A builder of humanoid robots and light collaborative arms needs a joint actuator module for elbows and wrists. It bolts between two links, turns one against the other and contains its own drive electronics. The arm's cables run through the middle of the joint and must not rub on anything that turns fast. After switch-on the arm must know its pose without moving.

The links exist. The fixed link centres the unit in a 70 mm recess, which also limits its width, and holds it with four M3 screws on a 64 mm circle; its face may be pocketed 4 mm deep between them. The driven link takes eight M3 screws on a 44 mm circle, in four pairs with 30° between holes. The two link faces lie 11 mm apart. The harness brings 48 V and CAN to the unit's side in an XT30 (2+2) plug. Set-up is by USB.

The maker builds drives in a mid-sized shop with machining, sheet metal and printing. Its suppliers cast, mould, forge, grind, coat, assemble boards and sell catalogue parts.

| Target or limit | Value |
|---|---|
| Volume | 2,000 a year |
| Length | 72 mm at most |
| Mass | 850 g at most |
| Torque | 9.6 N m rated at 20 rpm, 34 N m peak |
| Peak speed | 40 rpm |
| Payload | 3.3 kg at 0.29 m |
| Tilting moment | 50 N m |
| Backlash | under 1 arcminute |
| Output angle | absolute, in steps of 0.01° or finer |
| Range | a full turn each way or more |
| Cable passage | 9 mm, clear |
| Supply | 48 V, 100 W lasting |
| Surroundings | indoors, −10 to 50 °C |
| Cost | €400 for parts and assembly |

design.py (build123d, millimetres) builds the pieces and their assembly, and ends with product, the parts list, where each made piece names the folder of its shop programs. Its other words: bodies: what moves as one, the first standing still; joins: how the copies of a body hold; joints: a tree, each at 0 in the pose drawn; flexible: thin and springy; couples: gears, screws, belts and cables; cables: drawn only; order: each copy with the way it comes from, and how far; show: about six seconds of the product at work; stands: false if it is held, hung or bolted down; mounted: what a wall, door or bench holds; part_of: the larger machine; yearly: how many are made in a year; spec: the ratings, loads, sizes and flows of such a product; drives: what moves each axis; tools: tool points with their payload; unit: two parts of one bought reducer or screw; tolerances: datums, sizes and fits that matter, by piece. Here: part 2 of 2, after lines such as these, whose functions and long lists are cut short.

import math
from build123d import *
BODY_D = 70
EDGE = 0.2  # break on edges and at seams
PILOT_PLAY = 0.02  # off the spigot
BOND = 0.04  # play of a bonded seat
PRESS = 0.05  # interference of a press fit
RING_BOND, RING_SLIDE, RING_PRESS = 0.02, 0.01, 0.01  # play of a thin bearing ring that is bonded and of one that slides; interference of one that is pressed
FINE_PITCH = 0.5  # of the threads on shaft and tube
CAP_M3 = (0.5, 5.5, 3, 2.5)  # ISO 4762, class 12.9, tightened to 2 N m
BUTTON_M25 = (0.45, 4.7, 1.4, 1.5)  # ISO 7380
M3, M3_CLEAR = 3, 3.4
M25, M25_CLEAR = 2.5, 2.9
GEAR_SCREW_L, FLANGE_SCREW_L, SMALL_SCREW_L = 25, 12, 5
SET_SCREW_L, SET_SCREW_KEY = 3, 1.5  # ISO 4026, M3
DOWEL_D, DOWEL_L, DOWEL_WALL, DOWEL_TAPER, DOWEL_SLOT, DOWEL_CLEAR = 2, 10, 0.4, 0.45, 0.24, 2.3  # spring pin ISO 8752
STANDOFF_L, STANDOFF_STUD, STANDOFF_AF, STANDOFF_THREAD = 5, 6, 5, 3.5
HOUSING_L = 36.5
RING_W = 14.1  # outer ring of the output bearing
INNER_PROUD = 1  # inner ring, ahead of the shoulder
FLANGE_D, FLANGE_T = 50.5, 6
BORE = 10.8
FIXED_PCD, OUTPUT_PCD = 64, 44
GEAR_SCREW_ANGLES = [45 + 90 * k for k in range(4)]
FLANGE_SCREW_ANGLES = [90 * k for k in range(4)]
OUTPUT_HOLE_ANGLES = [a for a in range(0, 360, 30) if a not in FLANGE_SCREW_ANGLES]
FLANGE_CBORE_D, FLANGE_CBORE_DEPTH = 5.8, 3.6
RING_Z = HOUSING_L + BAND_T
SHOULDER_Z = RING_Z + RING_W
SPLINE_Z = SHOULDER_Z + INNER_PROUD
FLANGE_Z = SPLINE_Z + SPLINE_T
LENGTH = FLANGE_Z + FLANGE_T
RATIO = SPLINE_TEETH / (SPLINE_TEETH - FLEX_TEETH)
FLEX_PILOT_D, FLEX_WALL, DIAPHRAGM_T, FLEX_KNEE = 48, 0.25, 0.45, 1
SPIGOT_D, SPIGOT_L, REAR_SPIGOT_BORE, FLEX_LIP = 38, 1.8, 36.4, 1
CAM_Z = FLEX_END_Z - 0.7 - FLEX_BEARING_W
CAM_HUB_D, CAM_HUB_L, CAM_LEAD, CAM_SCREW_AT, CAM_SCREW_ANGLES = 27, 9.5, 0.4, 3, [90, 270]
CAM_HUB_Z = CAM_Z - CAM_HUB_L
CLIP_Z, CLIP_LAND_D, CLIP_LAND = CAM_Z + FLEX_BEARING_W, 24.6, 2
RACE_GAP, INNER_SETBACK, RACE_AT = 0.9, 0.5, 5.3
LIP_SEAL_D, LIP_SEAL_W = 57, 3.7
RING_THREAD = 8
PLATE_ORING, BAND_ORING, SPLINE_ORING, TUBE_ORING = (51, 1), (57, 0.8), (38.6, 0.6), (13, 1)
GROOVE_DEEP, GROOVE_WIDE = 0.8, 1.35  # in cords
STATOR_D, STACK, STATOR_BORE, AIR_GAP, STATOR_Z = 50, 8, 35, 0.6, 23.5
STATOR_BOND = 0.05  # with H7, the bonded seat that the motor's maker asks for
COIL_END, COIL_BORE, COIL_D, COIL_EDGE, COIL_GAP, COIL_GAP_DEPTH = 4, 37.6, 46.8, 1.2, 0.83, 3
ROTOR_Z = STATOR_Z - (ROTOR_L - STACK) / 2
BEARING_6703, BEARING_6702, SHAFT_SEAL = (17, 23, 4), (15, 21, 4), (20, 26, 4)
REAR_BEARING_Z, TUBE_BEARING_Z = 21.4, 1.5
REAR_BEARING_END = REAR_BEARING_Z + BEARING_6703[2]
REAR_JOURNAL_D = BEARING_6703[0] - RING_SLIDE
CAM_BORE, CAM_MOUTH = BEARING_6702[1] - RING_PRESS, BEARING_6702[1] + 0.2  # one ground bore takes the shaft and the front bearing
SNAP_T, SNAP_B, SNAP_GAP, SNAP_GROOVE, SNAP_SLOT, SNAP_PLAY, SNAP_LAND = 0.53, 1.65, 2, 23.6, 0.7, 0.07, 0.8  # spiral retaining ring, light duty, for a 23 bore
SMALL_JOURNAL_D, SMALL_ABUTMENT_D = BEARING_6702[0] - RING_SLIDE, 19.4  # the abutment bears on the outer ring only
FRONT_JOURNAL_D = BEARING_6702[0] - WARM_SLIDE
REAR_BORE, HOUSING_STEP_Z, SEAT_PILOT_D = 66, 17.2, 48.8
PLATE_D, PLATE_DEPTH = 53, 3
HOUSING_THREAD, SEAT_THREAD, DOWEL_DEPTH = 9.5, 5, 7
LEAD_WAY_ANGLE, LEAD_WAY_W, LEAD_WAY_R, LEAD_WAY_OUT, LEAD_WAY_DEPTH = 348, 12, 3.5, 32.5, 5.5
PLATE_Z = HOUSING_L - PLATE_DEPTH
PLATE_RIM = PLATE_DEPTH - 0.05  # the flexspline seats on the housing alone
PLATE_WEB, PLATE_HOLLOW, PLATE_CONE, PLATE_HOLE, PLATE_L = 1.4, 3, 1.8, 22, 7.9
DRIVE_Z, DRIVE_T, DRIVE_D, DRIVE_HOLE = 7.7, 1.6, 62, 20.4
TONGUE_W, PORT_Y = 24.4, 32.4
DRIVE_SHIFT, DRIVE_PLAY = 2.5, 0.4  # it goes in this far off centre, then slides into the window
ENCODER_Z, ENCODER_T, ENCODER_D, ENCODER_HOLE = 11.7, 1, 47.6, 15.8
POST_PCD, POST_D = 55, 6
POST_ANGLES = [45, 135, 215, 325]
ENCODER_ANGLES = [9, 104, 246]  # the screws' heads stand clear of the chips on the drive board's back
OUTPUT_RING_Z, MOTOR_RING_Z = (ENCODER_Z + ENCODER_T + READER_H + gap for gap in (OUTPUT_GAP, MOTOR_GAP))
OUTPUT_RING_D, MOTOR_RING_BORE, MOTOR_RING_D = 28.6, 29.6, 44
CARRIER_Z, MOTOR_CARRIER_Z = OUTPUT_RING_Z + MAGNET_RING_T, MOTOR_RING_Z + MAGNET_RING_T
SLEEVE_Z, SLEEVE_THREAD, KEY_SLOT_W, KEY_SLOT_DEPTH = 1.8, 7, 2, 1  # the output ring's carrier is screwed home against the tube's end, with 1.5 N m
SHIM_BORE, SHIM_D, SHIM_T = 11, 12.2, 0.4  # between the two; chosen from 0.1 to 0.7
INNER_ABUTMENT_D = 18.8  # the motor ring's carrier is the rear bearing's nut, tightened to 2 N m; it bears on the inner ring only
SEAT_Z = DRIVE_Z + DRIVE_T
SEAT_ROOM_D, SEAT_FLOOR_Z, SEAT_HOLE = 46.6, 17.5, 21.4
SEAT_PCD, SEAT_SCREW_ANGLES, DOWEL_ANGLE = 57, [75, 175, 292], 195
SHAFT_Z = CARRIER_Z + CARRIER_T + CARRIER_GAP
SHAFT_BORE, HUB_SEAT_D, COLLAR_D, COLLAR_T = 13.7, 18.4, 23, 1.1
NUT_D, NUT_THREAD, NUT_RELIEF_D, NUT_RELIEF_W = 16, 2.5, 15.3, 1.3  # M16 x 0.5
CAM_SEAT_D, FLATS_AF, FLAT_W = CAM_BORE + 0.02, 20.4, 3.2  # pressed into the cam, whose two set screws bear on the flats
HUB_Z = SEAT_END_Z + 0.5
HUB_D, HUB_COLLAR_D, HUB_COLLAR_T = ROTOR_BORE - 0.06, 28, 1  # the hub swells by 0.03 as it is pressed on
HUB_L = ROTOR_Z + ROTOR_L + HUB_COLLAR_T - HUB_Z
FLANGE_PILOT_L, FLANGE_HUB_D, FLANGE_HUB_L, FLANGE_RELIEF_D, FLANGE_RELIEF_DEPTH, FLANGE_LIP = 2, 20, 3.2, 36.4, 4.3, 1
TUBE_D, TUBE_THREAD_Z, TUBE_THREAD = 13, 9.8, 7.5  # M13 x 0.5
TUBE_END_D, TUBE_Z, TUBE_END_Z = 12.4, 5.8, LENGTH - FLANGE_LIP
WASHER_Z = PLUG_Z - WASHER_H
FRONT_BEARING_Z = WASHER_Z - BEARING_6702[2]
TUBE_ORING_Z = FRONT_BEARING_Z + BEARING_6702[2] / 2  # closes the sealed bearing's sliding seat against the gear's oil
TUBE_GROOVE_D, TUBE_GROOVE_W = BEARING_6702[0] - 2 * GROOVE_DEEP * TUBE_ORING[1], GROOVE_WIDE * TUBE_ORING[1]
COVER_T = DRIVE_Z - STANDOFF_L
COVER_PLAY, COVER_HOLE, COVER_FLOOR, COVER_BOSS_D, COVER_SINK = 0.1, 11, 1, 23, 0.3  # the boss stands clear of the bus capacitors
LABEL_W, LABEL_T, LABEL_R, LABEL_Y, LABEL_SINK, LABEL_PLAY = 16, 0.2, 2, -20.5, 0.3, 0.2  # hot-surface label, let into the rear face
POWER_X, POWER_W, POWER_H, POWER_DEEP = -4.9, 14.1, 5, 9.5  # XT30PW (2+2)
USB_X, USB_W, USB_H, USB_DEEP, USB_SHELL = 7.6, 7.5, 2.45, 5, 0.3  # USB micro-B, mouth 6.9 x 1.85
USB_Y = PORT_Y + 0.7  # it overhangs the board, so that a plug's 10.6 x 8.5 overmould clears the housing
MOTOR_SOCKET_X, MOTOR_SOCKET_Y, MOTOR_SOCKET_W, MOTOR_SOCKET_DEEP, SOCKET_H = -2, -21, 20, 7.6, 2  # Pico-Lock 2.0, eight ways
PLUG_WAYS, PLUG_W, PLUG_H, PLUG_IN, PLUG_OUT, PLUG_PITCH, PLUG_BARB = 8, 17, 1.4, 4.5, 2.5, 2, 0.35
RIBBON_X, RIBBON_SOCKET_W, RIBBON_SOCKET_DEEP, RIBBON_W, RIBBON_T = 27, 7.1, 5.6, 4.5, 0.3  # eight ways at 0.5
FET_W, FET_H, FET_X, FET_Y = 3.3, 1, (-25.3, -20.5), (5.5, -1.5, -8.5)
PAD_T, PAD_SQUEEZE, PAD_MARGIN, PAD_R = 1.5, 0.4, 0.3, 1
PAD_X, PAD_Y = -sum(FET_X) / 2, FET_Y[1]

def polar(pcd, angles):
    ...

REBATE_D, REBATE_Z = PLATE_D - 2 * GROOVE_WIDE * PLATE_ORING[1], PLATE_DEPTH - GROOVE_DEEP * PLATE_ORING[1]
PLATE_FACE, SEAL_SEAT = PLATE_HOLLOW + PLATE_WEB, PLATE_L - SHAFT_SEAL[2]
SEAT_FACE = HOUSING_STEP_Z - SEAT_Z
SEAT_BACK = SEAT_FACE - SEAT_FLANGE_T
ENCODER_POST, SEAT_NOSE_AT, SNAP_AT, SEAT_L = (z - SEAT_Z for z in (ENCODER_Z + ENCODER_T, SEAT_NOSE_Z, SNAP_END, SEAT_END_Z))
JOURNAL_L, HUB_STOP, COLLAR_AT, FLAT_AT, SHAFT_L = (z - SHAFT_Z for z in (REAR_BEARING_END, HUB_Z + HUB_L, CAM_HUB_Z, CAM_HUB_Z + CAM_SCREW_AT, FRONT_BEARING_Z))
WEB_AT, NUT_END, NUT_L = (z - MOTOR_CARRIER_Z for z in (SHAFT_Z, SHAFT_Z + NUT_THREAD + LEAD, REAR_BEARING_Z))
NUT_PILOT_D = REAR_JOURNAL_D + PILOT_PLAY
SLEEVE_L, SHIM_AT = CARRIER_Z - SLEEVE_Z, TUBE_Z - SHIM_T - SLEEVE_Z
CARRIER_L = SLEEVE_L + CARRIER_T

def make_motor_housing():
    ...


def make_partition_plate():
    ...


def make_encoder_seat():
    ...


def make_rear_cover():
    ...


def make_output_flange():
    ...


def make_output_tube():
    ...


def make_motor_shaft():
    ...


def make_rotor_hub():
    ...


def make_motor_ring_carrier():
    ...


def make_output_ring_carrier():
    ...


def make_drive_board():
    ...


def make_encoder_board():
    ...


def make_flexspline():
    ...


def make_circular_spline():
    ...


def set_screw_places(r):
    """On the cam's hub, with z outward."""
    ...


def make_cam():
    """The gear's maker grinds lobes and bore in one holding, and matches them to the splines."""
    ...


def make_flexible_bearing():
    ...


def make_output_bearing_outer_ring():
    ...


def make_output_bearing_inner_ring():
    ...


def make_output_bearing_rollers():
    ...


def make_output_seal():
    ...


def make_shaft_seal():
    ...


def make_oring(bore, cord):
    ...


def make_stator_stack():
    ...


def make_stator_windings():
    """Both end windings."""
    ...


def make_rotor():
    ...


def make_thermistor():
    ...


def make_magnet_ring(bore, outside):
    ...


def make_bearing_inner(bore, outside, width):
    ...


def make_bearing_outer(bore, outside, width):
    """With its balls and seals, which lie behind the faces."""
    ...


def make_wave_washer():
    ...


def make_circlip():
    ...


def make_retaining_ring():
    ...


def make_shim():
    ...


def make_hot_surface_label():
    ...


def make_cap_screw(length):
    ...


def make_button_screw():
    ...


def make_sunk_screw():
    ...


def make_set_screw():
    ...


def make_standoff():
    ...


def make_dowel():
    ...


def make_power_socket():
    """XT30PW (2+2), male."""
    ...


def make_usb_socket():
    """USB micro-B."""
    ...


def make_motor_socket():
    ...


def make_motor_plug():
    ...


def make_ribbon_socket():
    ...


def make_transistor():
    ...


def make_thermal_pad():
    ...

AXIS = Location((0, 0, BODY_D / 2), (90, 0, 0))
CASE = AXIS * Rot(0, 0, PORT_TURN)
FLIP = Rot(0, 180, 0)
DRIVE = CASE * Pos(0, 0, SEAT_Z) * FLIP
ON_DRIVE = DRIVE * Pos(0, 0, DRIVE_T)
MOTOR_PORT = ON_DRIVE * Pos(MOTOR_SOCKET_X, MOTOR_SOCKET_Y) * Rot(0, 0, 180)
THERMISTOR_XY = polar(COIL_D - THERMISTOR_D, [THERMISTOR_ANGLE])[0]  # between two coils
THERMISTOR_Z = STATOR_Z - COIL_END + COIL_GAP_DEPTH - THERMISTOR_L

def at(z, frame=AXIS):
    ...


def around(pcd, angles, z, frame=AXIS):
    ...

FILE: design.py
if __name__ == "__main__":
    gear_screw, flange_screw, button_screw, sunk_screw = make_cap_screw(GEAR_SCREW_L), make_cap_screw(FLANGE_SCREW_L), make_button_screw(), make_sunk_screw()
    standoff, transistor, ribbon_socket, spline_oring = make_standoff(), make_transistor(), make_ribbon_socket(), make_oring(*SPLINE_ORING)
    small_inner, small_outer = make_bearing_inner(*BEARING_6702), make_bearing_outer(*BEARING_6702)
    set_screw = make_set_screw()
    assembly = Compound(children=[
        CASE * make_motor_housing(),  # Motor housing-1
        at(STATOR_Z, CASE) * make_stator_stack(),  # Stator stack-1
        at(STATOR_Z, CASE) * make_stator_windings(),  # Stator windings-1
        CASE * Pos(*THERMISTOR_XY, THERMISTOR_Z) * make_thermistor(),  # Thermistor-1
        at(PLATE_Z) * make_partition_plate(),  # Partition plate-1
        at(PLATE_Z + PLATE_L) * FLIP * make_shaft_seal(),  # Shaft seal-1
        at(SHAFT_Z) * make_motor_shaft(),  # Motor shaft-1
        at(HUB_Z) * make_rotor_hub(),  # Rotor hub-1
        at(ROTOR_Z) * make_rotor(),  # Motor rotor-1
        at(SEAT_Z, CASE) * make_encoder_seat(),  # Encoder seat-1
        around(SEAT_PCD, [DOWEL_ANGLE], HOUSING_STEP_Z + DOWEL_DEPTH - DOWEL_L, CASE)[0] * make_dowel(),  # Seat dowel-1
        at(REAR_BEARING_Z) * make_bearing_outer(*BEARING_6703),  # Rear bearing outer ring-1
        at(REAR_BEARING_Z) * make_bearing_inner(*BEARING_6703),  # Rear bearing inner ring-1
        at(REAR_BEARING_END) * make_retaining_ring(),  # Bearing retaining ring-1
        *[place * FLIP * button_screw for place in around(SEAT_PCD, SEAT_SCREW_ANGLES, SEAT_Z + SEAT_BACK, CASE) + around(POST_PCD, ENCODER_ANGLES, ENCODER_Z, CASE)],  # Button screw, thread lock
        at(HOUSING_L - GROOVE_DEEP * PLATE_ORING[1] / 2) * make_oring(*PLATE_ORING),  # Housing O-ring-1
        at(HOUSING_L) * make_flexspline(),  # Flexspline-1
        at(CAM_HUB_Z) * make_cam(),  # Wave generator cam-1
        *[at(CAM_HUB_Z) * place * set_screw for place in set_screw_places(FLATS_AF / 2 + SET_SCREW_L)],  # Cam set screw, thread lock
        at(CAM_Z) * make_flexible_bearing(),  # Wave generator bearing-1
        at(CLIP_Z) * make_circlip(),  # Cam circlip-1
        at(RING_Z + GROOVE_DEEP * BAND_ORING[1] / 2) * make_oring(*BAND_ORING),  # Bearing O-ring-1
        at(RING_Z) * make_output_bearing_outer_ring(),  # Output bearing outer ring-1
        at(RING_Z) * make_output_bearing_inner_ring(),  # Output bearing inner ring-1
        at(RING_Z) * make_output_bearing_rollers(),  # Output bearing rollers-1
        at(SHOULDER_Z - LIP_SEAL_W) * make_output_seal(),  # Output seal-1
        *[place * gear_screw for place in around(FIXED_PCD, GEAR_SCREW_ANGLES, SHOULDER_Z)],  # Gear screw, thread lock
        at(SPLINE_Z) * make_circular_spline(),  # Circular spline-1
        at(SPLINE_Z + GROOVE_DEEP * SPLINE_ORING[1] / 2) * spline_oring,  # Spline O-ring-1
        at(FLANGE_Z - GROOVE_DEEP * SPLINE_ORING[1] / 2) * spline_oring,  # Spline O-ring-2
        at(WASHER_Z) * make_wave_washer(),  # Wave washer-1
        at(FRONT_BEARING_Z) * small_outer,  # Small bearing outer ring-1
        at(FRONT_BEARING_Z) * small_inner,  # Small bearing inner ring-1
        at(FLANGE_Z) * make_output_flange(),  # Output flange-1
        AXIS * make_output_tube(),  # Output tube-1
        at(TUBE_ORING_Z) * make_oring(*TUBE_ORING),  # Tube O-ring-1
        *[place * flange_screw for place in around(OUTPUT_PCD, FLANGE_SCREW_ANGLES, LENGTH - FLANGE_CBORE_DEPTH)],  # Flange screw, thread lock
        at(MOTOR_CARRIER_Z) * make_motor_ring_carrier(),  # Motor ring carrier-1
        at(MOTOR_RING_Z) * make_magnet_ring(MOTOR_RING_BORE, MOTOR_RING_D),  # Motor encoder ring-1
        at(SLEEVE_Z) * make_output_ring_carrier(),  # Output ring carrier-1
        at(TUBE_Z - SHIM_T) * make_shim(),  # Encoder shim-1
        at(OUTPUT_RING_Z) * make_magnet_ring(BEARING_6702[0] + BOND, OUTPUT_RING_D),  # Output encoder ring-1
        at(ENCODER_Z, CASE) * make_encoder_board(),  # Encoder board-1
        at(ENCODER_Z, CASE) * FLIP * Pos(RIBBON_X, 0) * Rot(0, 0, -90) * ribbon_socket,  # Flat cable socket-1
        DRIVE * make_drive_board(),  # Drive board-1
        ON_DRIVE * Pos(RIBBON_X, 0) * Rot(0, 0, -90) * ribbon_socket,  # Flat cable socket-2
        ON_DRIVE * Pos(POWER_X, PORT_Y) * make_power_socket(),  # Power and CAN socket-1
        ON_DRIVE * Pos(USB_X, USB_Y) * make_usb_socket(),  # USB socket-1
        MOTOR_PORT * make_motor_socket(),  # Motor socket-1
        MOTOR_PORT * make_motor_plug(),  # Motor plug-1
        *[ON_DRIVE * Pos(x, y) * transistor for y in FET_Y for x in FET_X],  # Power transistor
        *[place * FLIP * standoff for place in around(POST_PCD, POST_ANGLES, DRIVE_Z, CASE)],  # Standoff
        CASE * Pos(PAD_X, PAD_Y, DRIVE_Z - FET_H - PAD_T) * make_thermal_pad(),  # Thermal pad-1
        CASE * make_rear_cover(),  # Rear cover-1
        CASE * Pos(0, LABEL_Y, LABEL_SINK - LABEL_T) * make_hot_surface_label(),  # Hot-surface label-1
        at(TUBE_BEARING_Z) * small_outer,  # Small bearing outer ring-2
        at(TUBE_BEARING_Z) * small_inner,  # Small bearing inner ring-2
        *[place * FLIP * sunk_screw for place in around(POST_PCD, POST_ANGLES, COVER_SINK, CASE)],  # Cover screw, thread lock
    ])


def point(frame, *xyz):
    return list((frame * Pos(*xyz)).position)


def way(frame, *xyz):
    return list((frame * Pos(*xyz)).position - frame.position)


def copies(name, first, last):
    return [f"{name}-{k}" for k in range(first, last + 1)]


def fit(d, z, band, position=0.02):
    """A round seat at z, and the zone about the datums in which its axis lies."""
    return {"at": [0, 0, z], "d": d, "size": band, "position": position}


def level(d, z, within=0.02):
    """The plane face that lies at z on the diameter d."""
    return {"at": [-d / 2, 0, z], "place": within}


def held(face, pilot, *features):
    """The close sizes of a turned piece, from the face (diameter, z) on which it seats and from its pilot (diameter, z, band)."""
    return {"general": "ISO 2768-mK", "datums": [[-d / 2, 0, z] for d, z in (face, pilot[:2])], "features": [{"at": [0, 0, pilot[1]], "d": pilot[0], "size": pilot[2]}, *features]}


def fine_thread(male, d, z0, z1):
    return [{"male": male, "d": d, "pitch": FINE_PITCH, "from": [0, 0, z0], "to": [0, 0, z1]}]


def tapped(pcd, angles, z0, z1):
    return [{"male": False, "d": M3, "pitch": CAP_M3[0], "from": [x, y, z0], "to": [x, y, z1]} for x, y in polar(pcd, angles)]


FRONT, REAR = way(AXIS, 0, 0, 1), way(AXIS, 0, 0, -1)
PHASE_D, SENSE_D, LEAD_PITCH = 1.1, 0.8, 1.2  # AWG 22 and AWG 26 in PTFE; the motor plug's contacts crimp AWG 20 to 26
LEAD_Z, LEAD_RISE_R, LEAD_RUN_R, LEAD_RUN_Z, LEAD_RUN_ANGLES = STATOR_Z - COIL_END / 2, 30.8, 31.3, 11.8, (335, 325, 315, 305)
RIBBON_IN, RIBBON_STRAIGHT, RIBBON_WALL_X, RIBBON_FOLD_X, RIBBON_FOLD_Z = 2.8, 7, 32.3, 18.2, 3.1


def cable(d, finish, corners):
    """Straight from corner to corner in the housing's frame, with bends of three diameters' radius."""
    corners = [Vector(c) for c in corners]
    ways = [(b - a).normalized() for a, b in zip(corners, corners[1:])]
    route = [(corners[0], ways[0])]
    for corner, before, after in zip(corners[1:], ways, ways[1:]):
        reach = 3 * d * math.tan(math.radians(before.get_angle(after)) / 2)
        route += [(p, v) for p, v in ((corner - before * reach, before), (corner + after * reach, after)) if (p - route[-1][0]).length > 0.01]
    return {"d": d, "finish": finish, "through": [["stator", point(CASE, *p), way(CASE, *v)] for p, v in [*route, (corners[-1], ways[-1])]]}


def motor_lead(pin, d, finish, side):
    """Through the notches of housing and seat, along the wall behind a post, and through the drive board's notch to a way of the plug: about 60 long.

    side: where it leaves the winding, from the middle of the lead way.
    """
    r, z = LEAD_RUN_R + (pin - 1) % 2 * d, LEAD_RUN_Z + (pin - 1) // 2 * PHASE_D
    x, y = ((PLUG_WAYS + 1) / 2 - pin) * PLUG_PITCH - MOTOR_SOCKET_X, MOTOR_SOCKET_Y - PLUG_OUT
    leave = [Vector(out, side, at).rotate(Axis.Z, LEAD_WAY_ANGLE) for out, at in ((math.sqrt((COIL_D / 2) ** 2 - side**2), LEAD_Z), (LEAD_RISE_R, LEAD_Z), (LEAD_RISE_R, z))]
    turn_x, plug_z = x + 3 * PHASE_D, DRIVE_Z - SOCKET_H / 2
    run = [(*xy, z) for xy in polar(2 * r, [*LEAD_RUN_ANGLES, *(a for a in (295, 285, 275) if r * math.cos(math.radians(a)) > turn_x + 3 * PHASE_D)])]
    return cable(d, finish, [*leave, *run, (turn_x, -math.sqrt(r**2 - turn_x**2), z), (x, y - 4 * PHASE_D, plug_z), (x, y, plug_z)])


def flat_cable():
    """50 long; its slack is folded over the drive board's socket."""
    z0, z1, tip = ENCODER_Z - SOCKET_H / 2, DRIVE_Z - SOCKET_H / 2, RIBBON_X - RIBBON_IN
    between = (RIBBON_FOLD_Z + z1) / 2
    corners = [(tip, z0), (RIBBON_WALL_X, z0), (RIBBON_WALL_X, RIBBON_FOLD_Z), (RIBBON_FOLD_X, RIBBON_FOLD_Z), (RIBBON_FOLD_X, between), (tip + RIBBON_STRAIGHT, between), (tip + RIBBON_STRAIGHT, z1), (tip, z1)]
    return cable(RIBBON_T, "white plastic", [(-x, 0, z) for x, z in corners])


GEAR = "strain wave reducer, hat type high torque component set 14, 101 to 1, 10 N m rated, 36 N m peak"
OUTPUT_BEARING = "crossed roller bearing 38 x 70 x 15.1 for size 14 hat gears, static 8.6 kN, 74 N m tilting"
MOTOR = "frameless torque motor 50 x 8, bore 26, 0.25 N m, 0.7 N m peak, 48 V, 3.4 A"
REAR_BEARING, SMALL_BEARING = "ball bearing 6703-2RS, 17 x 23 x 4", "ball bearing 6702-2RS C3, 15 x 21 x 4"  # C3 keeps its clearance when pressed into the cam
BLACK, OXIDE = "black anodised", "black oxide"
PHOSPHATE = "#3a3b3d paint"

product = {
    "name": "Robot joint actuator module",
    "yearly": 2000,
    "part_of": "humanoid robot arm",
    "stands": False,
    "mounted": ["Output bearing outer ring-1"],  # the fixed link lies on its shoulder; four M3 pass through it into the housing
    "pieces": {
        "Motor housing": {"folder": "motor_housing", "material": "aluminium 7075-T6", "finish": BLACK},
        "Partition plate": {"folder": "partition_plate", "material": "aluminium 6061-T6", "finish": "aluminium"},
        "Encoder seat": {"folder": "encoder_seat", "material": "aluminium 6061-T6", "finish": "aluminium"},
        "Rear cover": {"folder": "rear_cover", "material": "aluminium 6061-T6", "finish": BLACK},
        "Output flange": {"folder": "output_flange", "material": "aluminium 7075-T6", "finish": BLACK},
        "Output tube": {"folder": "output_tube", "material": "aluminium 7075-T6", "finish": BLACK, "threads": fine_thread(True, TUBE_D, TUBE_THREAD_Z, TUBE_THREAD_Z + TUBE_THREAD)},
        "Motor shaft": {"folder": "motor_shaft", "material": "alloy steel 42CrMo4", "finish": "bright steel", "threads": fine_thread(True, NUT_D, 0, NUT_THREAD)},
        "Rotor hub": {"folder": "rotor_hub", "material": "aluminium 7075-T6", "finish": "aluminium"},
        "Motor ring carrier": {"folder": "motor_ring_carrier", "material": "aluminium 6061-T6", "finish": "aluminium", "threads": fine_thread(False, NUT_D, NUT_END, WEB_AT)},
        "Output ring carrier": {"folder": "output_ring_carrier", "material": "aluminium 6061-T6", "finish": "aluminium", "threads": fine_thread(False, TUBE_D, CARRIER_L, CARRIER_L - SLEEVE_THREAD)},
        "Drive board": {"folder": "drive_board", "material": "FR4", "finish": "black plastic"},
        "Encoder board": {"folder": "encoder_board", "material": "FR4", "finish": "green plastic"},
        "Flexspline": {"bought": GEAR, "material": "alloy steel", "finish": OXIDE, "grams": 47},
        "Circular spline": {"bought": GEAR, "material": "ductile iron", "finish": PHOSPHATE, "grams": 29},
        "Wave generator cam": {"bought": GEAR, "material": "alloy steel", "finish": "bright steel", "grams": 27,
                               "threads": [{"male": False, "d": M3, "pitch": CAP_M3[0], "from": point(place, 0, 0, CAM_HUB_D / 2), "to": point(place, 0, 0, CAM_BORE / 2)} for place in set_screw_places(0)]},
        "Wave generator bearing": {"bought": GEAR, "material": "bearing steel", "finish": "bright steel", "grams": 11},
        "Output bearing outer ring": {"bought": OUTPUT_BEARING, "material": "bearing steel", "finish": OXIDE, "grams": 142},
        "Output bearing inner ring": {"bought": OUTPUT_BEARING, "material": "bearing steel", "finish": PHOSPHATE, "grams": 98,
                                      "threads": tapped(OUTPUT_PCD, FLANGE_SCREW_ANGLES + OUTPUT_HOLE_ANGLES, RING_W + INNER_PROUD, RING_W + INNER_PROUD - RING_THREAD)},
        "Output bearing rollers": {"bought": OUTPUT_BEARING, "material": "bearing steel", "finish": "bright steel", "grams": 15},
        "Output seal": {"bought": "rotary shaft seal 50 x 57 x 3.6, nbr", "material": "rubber NBR", "finish": "#55565a rubber", "grams": 2.5},
        "Shaft seal": {"bought": "rotary shaft seal 20 x 26 x 4, nbr", "material": "rubber NBR", "finish": "black rubber", "grams": 1.3},
        "Housing O-ring": {"bought": "ORING 51x1", "material": "rubber NBR"},
        "Bearing O-ring": {"bought": "ORING 57x0.8", "material": "rubber NBR"},
        "Spline O-ring": {"bought": "ORING 38.6x0.6", "material": "rubber NBR"},
        "Tube O-ring": {"bought": "ORING 13x1", "material": "rubber NBR"},
        "Stator stack": {"bought": MOTOR, "material": "laminated silicon steel", "finish": "steel", "grams": 39.6},
        "Stator windings": {"bought": MOTOR, "material": "copper, potted", "finish": "copper", "grams": 43},
        "Motor rotor": {"bought": MOTOR, "material": "steel ring with neodymium magnets", "finish": "nickel", "grams": 32.5},
        "Thermistor": {"bought": "NTC thermistor 10k, glass bead", "material": "glass", "finish": "#b5501e plastic", "grams": 0.002},
        "Motor encoder ring": {"bought": "nonius magnet ring 44 x 29.6 x 1 for an absolute encoder, 18 bit", "material": "bonded ferrite", "finish": "#4a3b32 plastic", "grams": 3},
        "Output encoder ring": {"bought": "nonius magnet ring 28.6 x 15 x 1 for an absolute encoder, 18 bit", "material": "bonded ferrite", "finish": "#4a3b32 plastic", "grams": 1.7},
        "Rear bearing outer ring": {"bought": REAR_BEARING, "material": "bearing steel", "finish": "bright steel", "grams": 2.6},
        "Rear bearing inner ring": {"bought": REAR_BEARING, "material": "bearing steel", "finish": "bright steel", "grams": 1.4},
        "Small bearing outer ring": {"bought": SMALL_BEARING, "material": "bearing steel", "finish": "bright steel", "grams": 2.2},
        "Small bearing inner ring": {"bought": SMALL_BEARING, "material": "bearing steel", "finish": "bright steel", "grams": 1.2},
        "Wave washer": {"bought": "wave spring washer for bearing 626, 18.6 x 15.3 x 0.25, 25 N", "material": "spring steel", "finish": "bright steel", "grams": 0.17, "flexible": True},
        "Cam circlip": {"bought": "shaft circlip DIN 471 25 x 1.2, groove 23.9 x 1.3", "material": "spring steel", "finish": "blackened spring steel", "grams": 1.8, "flexible": True},
        "Bearing retaining ring": {"bought": "spiral retaining ring for a 23 bore, light duty, 1.65 x 0.53, groove 23.6", "material": "spring steel", "finish": "oiled spring steel", "grams": 0.45, "flexible": True},
        "Encoder shim": {"bought": "precision shim ring 11 x 12.2 x 0.4, stainless, sold in steps of 0.05", "material": "stainless steel", "finish": "bright steel", "grams": 0.07},
        "Cam set screw, thread lock": {"bought": "ISO4026 M3x3"},
        "Gear screw, thread lock": {"bought": "ISO4762 M3x25", "finish": "bright steel"},
        "Flange screw, thread lock": {"bought": "ISO4762 M3x12", "finish": "bright steel"},
        "Button screw, thread lock": {"bought": "ISO7380 M2.5x5"},
        "Cover screw, thread lock": {"bought": "ISO10642 M2.5x5", "finish": "bright steel"},
        "Seat dowel": {"bought": "slotted spring pin ISO 8752 2 x 10, heavy duty, 2.82 kN", "material": "spring steel", "finish": "oiled spring steel", "grams": 0.15, "flexible": True},
        "Standoff": {"bought": "male-female hexagon standoff M2.5 x 5 + 6, 5 across flats, brass", "material": "brass", "finish": "brass", "grams": 1,
                     "threads": [{"male": True, "d": M25, "pitch": BUTTON_M25[0], "from": [0, 0, -1.5 * BUTTON_M25[0]], "to": [0, 0, -STANDOFF_STUD]},
                                 {"male": False, "d": M25, "pitch": BUTTON_M25[0], "from": [0, 0, STANDOFF_L], "to": [0, 0, STANDOFF_L - STANDOFF_THREAD]}]},
        "Power and CAN socket": {"bought": "XT30PW (2+2) board connector, 60 V 15 A", "material": "nylon, gold-plated brass", "finish": "#38383a plastic", "grams": 1.8},
        "USB socket": {"bought": "USB micro-B board socket", "material": "stainless steel", "finish": "bright steel", "grams": 0.3},
        "Motor socket": {"bought": "Pico-Lock 2.0 board socket, 8 ways, 6.5 A each", "material": "nylon, plated brass", "finish": "black plastic", "grams": 0.5},
        "Motor plug": {"bought": "Pico-Lock 2.0 latching plug, 8 ways, 6.5 A each", "material": "nylon, plated brass", "finish": "white plastic", "grams": 0.4},
        "Flat cable socket": {"bought": "flat cable board socket FH12, 8 ways, 0.5 pitch", "material": "nylon, plated bronze", "finish": "#d8cfb4 plastic", "grams": 0.15},
        "Power transistor": {"bought": "MOSFET CSD19537Q3, 100 V 50 A", "material": "epoxy, copper", "finish": "black plastic", "grams": 0.04},
        "Thermal pad": {"bought": "thermal pad 1.5 mm, 3 W/mK", "material": "silicone", "finish": "#7fa8d0 rubber", "grams": 0.7},
        "Hot-surface label": {"bought": "hot-surface warning label, ISO 7010 W017, 16 x 16 x 0.2, self-adhesive", "material": "polyester", "finish": "#f5c400 plastic", "grams": 0.07},
    },
    "bodies": {  # rollers, balls and cages run round at about half speed, and are listed with a ring
        "stator": ["Motor housing-1"],
        "output": ["Output flange-1", "Output tube-1", "Circular spline-1", *copies("Spline O-ring", 1, 2), "Output bearing inner ring-1", "Output bearing rollers-1",
                   *copies("Flange screw, thread lock", 1, 4), *copies("Small bearing inner ring", 1, 2), "Wave washer-1", "Tube O-ring-1",
                   "Output ring carrier-1", "Encoder shim-1", "Output encoder ring-1"],
        "rotor": ["Motor shaft-1", "Rotor hub-1", "Motor rotor-1", "Wave generator cam-1", *copies("Cam set screw, thread lock", 1, 2), "Wave generator bearing-1", "Cam circlip-1",
                  "Small bearing outer ring-1", "Rear bearing inner ring-1", "Motor ring carrier-1", "Motor encoder ring-1"],
    },
    "joins": [
        ["Stator stack-1", "Motor housing-1", "glue"],
        ["Thermistor-1", "Stator windings-1", "glue"],
        ["Shaft seal-1", "Partition plate-1", "press"],  # both seals are sold oversize, and drawn at the size of their bores
        ["Output seal-1", "Output bearing outer ring-1", "press"],
        ["Seat dowel-1", "Motor housing-1", "press"],  # 2.4 across when free
        ["Rear bearing outer ring-1", "Encoder seat-1", "glue"],  # against creep only: shoulder and retaining ring take the gear's thrust of 77 N either way
        ["Small bearing outer ring-2", "Rear cover-1", "glue"],
        ["Rotor hub-1", "Motor shaft-1", "press"],
        ["Motor rotor-1", "Rotor hub-1", "glue"],
        ["Wave generator cam-1", "Motor shaft-1", "press"],
        ["Wave generator bearing-1", "Wave generator cam-1", "press"],  # keyed by the ellipse, between hub and circlip
        ["Small bearing outer ring-1", "Wave generator cam-1", "press"],  # oil tight; the bearing's own lips keep the grease from the encoders
        ["Motor encoder ring-1", "Motor ring carrier-1", "glue"],
        ["Output tube-1", "Output flange-1", "press"],
        ["Output encoder ring-1", "Output ring carrier-1", "glue"],
        ["Flat cable socket-1", "Encoder board-1", "solder"],
        *[[part, "Drive board-1", "solder"] for part in ["Flat cable socket-2", "Power and CAN socket-1", "USB socket-1", "Motor socket-1", *copies("Power transistor", 1, 6)]],
        ["Motor plug-1", "Motor socket-1", "snap"],  # its side latches, which a finger frees, are drawn as fixed barbs
        ["Thermal pad-1", "Rear cover-1", "glue"],  # self-adhesive on one side
        ["Hot-surface label-1", "Rear cover-1", "glue"],
    ],
    "joints": [
        {"name": "output", "type": "hinge", "on": "stator", "moves": "output", "at": point(AXIS, 0, 0, RING_Z + RACE_AT), "axis": FRONT},
        {"name": "motor", "type": "hinge", "on": "stator", "moves": "rotor", "at": point(AXIS, 0, 0, REAR_BEARING_Z + BEARING_6703[2] / 2), "axis": FRONT},
    ],
    "couples": [{"follows": "motor", "drive": "output", "ratio": RATIO, "between": ["Wave generator bearing-1", "Circular spline-1"], "unit": True}],
    # Friction under the M3 screws carries the torque: 150 N m at each gear, 105 at the driven link and 75 at the fixed link, whose four holes allow no more.
    # 0.25 and 0.7 N m at the motor give 17 and 49 N m at 70 % efficiency; the gear sets the ratings. 40 rpm is 4040 rpm at the motor.
    # The rated torque lasts at 20 rpm, the gear's rated 2000 rpm of input, with the unit bolted to an aluminium link: 18 W of loss at 1.2 K/W warm it by 22 K.
    # 40 rpm is the peak speed. The drive lowers its current from 110 C in the winding, or from 85 C at the controller's own sensor.
    "drives": [{"joint": "output", "by": ["Stator stack-1", "Motor rotor-1"], "rated": 9.6, "peak": 34, "speed": 240, "brake": False}],
    # Rated torque holds this load on a link of 0.29 m. The link is the user's, so the load stands on the flange
    "tools": [{"on": "Output flange-1", "at": point(AXIS, 0, 0, LENGTH), "payload_kg": 3.3}],
    # Rails
    #   48 V, 2 A lasting, 6 A peak: from the robot, through the XT30 (2+2) socket and a 7 A fuse, to the bridge; braking current goes back the same way, to the robot's battery or clamp
    #     From 56 V, as when the contactor opens, the drive feeds nothing back and brakes in the motor's windings. The surge diode clamps by 87 V; capacitors, transistors and chips bear 100 V.
    #   12 V, 0.3 A: step-down converter on the drive board, for the gate drivers
    #   5 V, 0.3 A: step-down converter from 12 V, for both encoders; 3.3 V, 0.15 A: regulator from 5 V, for controller, amplifiers and CAN
    # Motor: three half bridges, 2.3 A at the rated and 7 A at the peak torque with the seals' drag, and 9.5 A at the motor's own peak; currents are read to 16.5 A
    #   two AWG 22 leads a phase to ways 1 to 6 of the motor plug, 4.8 A a way at most
    # Thermistor: a converter input of the controller; two leads to ways 7 and 8 of the motor plug
    # Motor encoder and output encoder: chips on the encoder board; SPI and 5 V through the flat cable, whose ends have their contacts on opposite faces
    # No brake, fan or stop button: the robot's contactor cuts the 48 V. The robot's own cables pass through the bore.
    "cables": [
        *[motor_lead(pin, PHASE_D, finish, LEAD_PITCH * place)
          for finish, pins, places in (("red rubber", (1, 2), (2.5, 3.5)), ("yellow rubber", (3, 4), (0.5, 1.5)), ("blue rubber", (5, 6), (-1.5, -0.5))) for pin, place in zip(pins, places)],
        *[motor_lead(pin, SENSE_D, "white rubber", LEAD_PITCH * place) for pin, place in ((7, -3.2), (8, -2.5))],
        flat_cable(),
    ],
    "order": [
        {"put": ["Motor housing-1"]},
        {"put": ["Seat dowel-1"], "from": REAR, "travel": 30},
        {"group": "stator", "steps": [{"put": ["Stator stack-1", "Stator windings-1"]}, {"put": ["Thermistor-1"], "from": way(CASE, *THERMISTOR_XY, 0), "travel": 10}]},
        {"put": ["@stator"], "from": FRONT, "travel": 25},  # plug first; the leads ride in their channel, which clocks the stator
        {"group": "plate", "steps": [{"put": ["Partition plate-1"]}, {"put": ["Shaft seal-1"], "from": FRONT, "travel": 10}]},
        {"put": ["@plate"], "from": FRONT, "travel": 15},
        {"put": ["Housing O-ring-1"], "from": FRONT, "travel": 15},
        {"put": ["Flexspline-1"], "from": FRONT, "travel": 15},  # greased inside and out
        {"group": "output bearing", "steps": [
            {"put": ["Output bearing outer ring-1", "Output bearing inner ring-1", "Output bearing rollers-1"]},
            {"put": ["Output seal-1"], "from": FRONT, "travel": 10},
            {"put": ["Bearing O-ring-1"], "from": REAR, "travel": 10}]},
        {"put": ["@output bearing"], "from": FRONT, "travel": 30},
        {"put": copies("Gear screw, thread lock", 1, 4), "from": FRONT, "travel": 40},
        {"group": "spline", "steps": [
            {"put": ["Circular spline-1"]},
            {"put": ["Spline O-ring-1"], "from": REAR, "travel": 10},
            {"put": ["Spline O-ring-2"], "from": FRONT, "travel": 10}]},
        {"put": ["@spline"], "from": FRONT, "travel": 15},  # over teeth that are still round
        {"group": "wave generator", "steps": [  # cam, flexible bearing and circlip come fitted
            {"put": ["Wave generator cam-1"]},
            {"put": ["Wave generator bearing-1"], "from": FRONT, "travel": 15},
            {"put": ["Cam circlip-1"], "from": FRONT, "travel": 10},
            {"put": ["Motor shaft-1"], "from": REAR, "travel": 15},
            *[{"put": [f"Cam set screw, thread lock-{k}"], "from": way(AXIS * place, 0, 0, 1), "travel": 10} for k, place in enumerate(set_screw_places(0), 1)],
            {"put": ["Small bearing outer ring-1", "Small bearing inner ring-1"], "from": FRONT, "travel": 15}]},
        # In at the toothed end, turning slowly, with a sleeve over the shaft's steps for the seal. It stands on an expanding mandrel until its nut is tight:
        # that holds it against the magnets' pull and the nut's torque, and the press bears on the cam's nose, so that no force goes through a bearing's balls.
        {"put": ["@wave generator"], "from": FRONT, "travel": 50},
        {"put": ["Rotor hub-1"], "from": REAR, "travel": 40},
        {"put": ["Motor rotor-1"], "from": REAR, "travel": 40},
        {"group": "seat", "steps": [
            {"put": ["Encoder seat-1"]},
            {"put": ["Rear bearing outer ring-1", "Rear bearing inner ring-1"], "from": FRONT, "travel": 10},
            {"put": ["Bearing retaining ring-1"], "from": FRONT, "travel": 10}]},
        {"put": ["@seat"], "from": REAR, "travel": 30},
        {"put": copies("Button screw, thread lock", 1, 3), "from": REAR, "travel": 30},
        {"group": "motor encoder", "steps": [{"put": ["Motor ring carrier-1"]}, {"put": ["Motor encoder ring-1"], "from": REAR, "travel": 10}]},
        {"put": ["@motor encoder"], "from": REAR, "travel": 25},  # screwed home on the bearing, with thread lock
        {"group": "flange", "steps": [
            {"put": ["Output flange-1"]},
            {"put": ["Output tube-1"], "from": REAR, "travel": 15},
            {"put": ["Wave washer-1"], "from": REAR, "travel": 60},
            {"put": ["Tube O-ring-1"], "from": REAR, "travel": 60}]},
        {"put": ["@flange"], "from": FRONT, "travel": 70},
        {"put": copies("Flange screw, thread lock", 1, 4), "from": FRONT, "travel": 20},
        {"group": "output encoder", "steps": [
            {"put": ["Output ring carrier-1"]},
            {"put": ["Output encoder ring-1"], "from": REAR, "travel": 20},
            {"put": ["Encoder shim-1"], "from": FRONT, "travel": 15}]},  # chosen by the height of the tube's end over the encoder board's posts
        {"put": ["@output encoder"], "from": REAR, "travel": 25},  # screwed home on the shim, with thread lock
        {"group": "encoder board", "steps": [{"put": ["Encoder board-1"]}, {"put": ["Flat cable socket-1"], "from": REAR, "travel": 10}]},
        {"put": ["@encoder board"], "from": REAR, "travel": 20},  # with the flat cable already in its socket
        {"put": copies("Button screw, thread lock", 4, 6), "from": REAR, "travel": 25},
        {"group": "drive board", "steps": [
            {"put": ["Drive board-1"]},
            {"put": ["Flat cable socket-2", "USB socket-1", "Motor socket-1", *copies("Power transistor", 1, 6)], "from": REAR, "travel": 10},
            {"put": ["Power and CAN socket-1"], "from": REAR, "travel": 10},
            {"put": ["Motor plug-1"], "from": way(CASE, 0, -1, 0), "travel": PLUG_IN + 0.5}]},  # plug and flat cable are mated with the board held 5 behind the housing's rim
        {"put": ["@drive board"], "path": [way(CASE, 0, -DRIVE_SHIFT, 0), way(CASE, 0, 0, -SEAT_Z - 5)]},
        {"put": copies("Standoff", 1, 4), "from": REAR, "travel": 20},  # with a stronger thread lock than the cover screws get
        {"group": "cover", "steps": [
            {"put": ["Rear cover-1"]},
            {"put": ["Small bearing outer ring-2", "Small bearing inner ring-2"], "from": FRONT, "travel": 10},
            {"put": ["Thermal pad-1"], "from": FRONT, "travel": 10},
            {"put": ["Hot-surface label-1"], "from": REAR, "travel": 10}]},
        {"put": ["@cover"], "from": REAR, "travel": 15},
        {"put": copies("Cover screw, thread lock", 1, 4), "from": REAR, "travel": 15},
    ],

    "tolerances": {  # every pilot keeps 0 to 0.04 of play, and the cam runs within 0.02 to 0.03 of the circular spline's axis
        "Motor housing": held((PLATE_D + 2, HOUSING_L), (PLATE_D, PLATE_Z + 1.5, "JS6"), fit(REAR_BORE, COVER_T / 2, "H8", 0.04),
                              fit(STATOR_D + STATOR_BOND, STATOR_Z + STACK / 2, "H7"), fit(SEAT_PILOT_D, HOUSING_STEP_Z + 1, "JS6"),
                              level(PLATE_D - 1, PLATE_Z), level(SEAT_PILOT_D + 0.5, STATOR_Z, 0.05), level(PLATE_D, HOUSING_STEP_Z, 0.03)),
        "Partition plate": held((PLATE_D - 2, 0), (PLATE_D - PILOT_PLAY, 1, "js6"),
                                fit(FLEX_PILOT_D - PILOT_PLAY, PLATE_RIM + 0.5, "js6"), fit(SHAFT_SEAL[1], SEAL_SEAT + 2, "H8", 0.03),
                                level(PLATE_D - 1, REBATE_Z), level(FLEX_PILOT_D + 1, PLATE_RIM), level(FLEX_PILOT_D - 4, PLATE_FACE, 0.05)),
        "Encoder seat": held((PLATE_D, SEAT_FACE), (SEAT_PILOT_D - PILOT_PLAY, SEAT_FACE + 0.5, "js6"),
                             fit(BEARING_6703[1] + RING_BOND, REAR_BEARING_Z - SEAT_Z + 2, "JS6"),
                             level(SEAT_HOLE + 0.8, REAR_BEARING_Z - SEAT_Z), level(SNAP_GROOVE - 0.3, SNAP_AT, 0.03),
                             *[{"at": [x, y, ENCODER_POST], "place": 0.03} for x, y in polar(POST_PCD + 4, ENCODER_ANGLES)]),
        "Output flange": held((FLANGE_D - 2, 0), (SPIGOT_D, 1, "JS6"),
                              fit(BEARING_6702[0], FLANGE_T - FLANGE_LIP - 1, "JS6"), level(BORE + 2, FLANGE_T - FLANGE_LIP, 0.03), level(FLANGE_HUB_D - 2, -FLANGE_HUB_L, 0.05)),
        "Output tube": held((BORE + 2, TUBE_END_Z), (BEARING_6702[0] + PRESS, TUBE_END_Z - 1, "js6"),
                            fit(FRONT_JOURNAL_D, FRONT_BEARING_Z + 0.5, "js6", 0.025), fit(TUBE_GROOVE_D, TUBE_ORING_Z, "js9", 0.05), fit(TUBE_END_D, TUBE_Z + 1.5, "js6", 0.03), level(SHIM_BORE + 0.6, TUBE_Z, 0.05)),
        "Motor shaft": held((REAR_JOURNAL_D + 0.5, JOURNAL_L), (REAR_JOURNAL_D, JOURNAL_L - 2, "js5"),
                            fit(HUB_SEAT_D, JOURNAL_L + 3, "js5", 0.01), fit(SHAFT_SEAL[0], HUB_STOP + 4, "h8", 0.01), fit(CAM_SEAT_D, COLLAR_AT + 0.7, "js5", 0.01),
                            level(COLLAR_D - 1, COLLAR_AT, 0.03), level(SMALL_ABUTMENT_D + 0.5, SHAFT_L, 0.05)),
        "Rotor hub": held((HUB_D, HUB_L), (HUB_SEAT_D - PRESS, HUB_L / 2, "JS6"), fit(HUB_D, HUB_L / 2, "js7")),
        "Motor ring carrier": held((INNER_ABUTMENT_D - 0.6, NUT_L), (NUT_PILOT_D, NUT_L - 1, "JS7"), fit(MOTOR_RING_D + BOND, -EDGE, "H7", 0.03), level(MOTOR_RING_D - 4, 0, 0.03)),
        "Output ring carrier": held((SHIM_BORE + 0.6, SHIM_AT), (TUBE_END_D + PILOT_PLAY, SHIM_AT + 1.5, "JS7"), fit(SMALL_JOURNAL_D, 2, "h6"), level(OUTPUT_RING_D - 4, SLEEVE_L, 0.03)),
        "Rear cover": held((PLATE_D, COVER_T), (REAR_BORE - COVER_PLAY, COVER_T / 2, "h8"), fit(BEARING_6702[1] + RING_BOND, TUBE_BEARING_Z + 2, "H7", 0.03)),
    },
    "show": [{"move": {"output": 90}, "seconds": 1.2}, {"move": {"output": -90}, "seconds": 1.6}, {"move": {"output": 360}, "seconds": 3, "steady": True}],
    "spec": {
        "size": [BODY_D, LENGTH, BODY_D],
        "grams": 730,
        "volts": 48, "watts": 100, "celsius": [-10, 50], "rpm": 4040,
        "mates": [["Output flange-1", "PCD 44"], ["Output bearing outer ring-1", "PCD 64"]],
        "loads": [{"joint": "output", "newton_metres": 34}],
    },
}
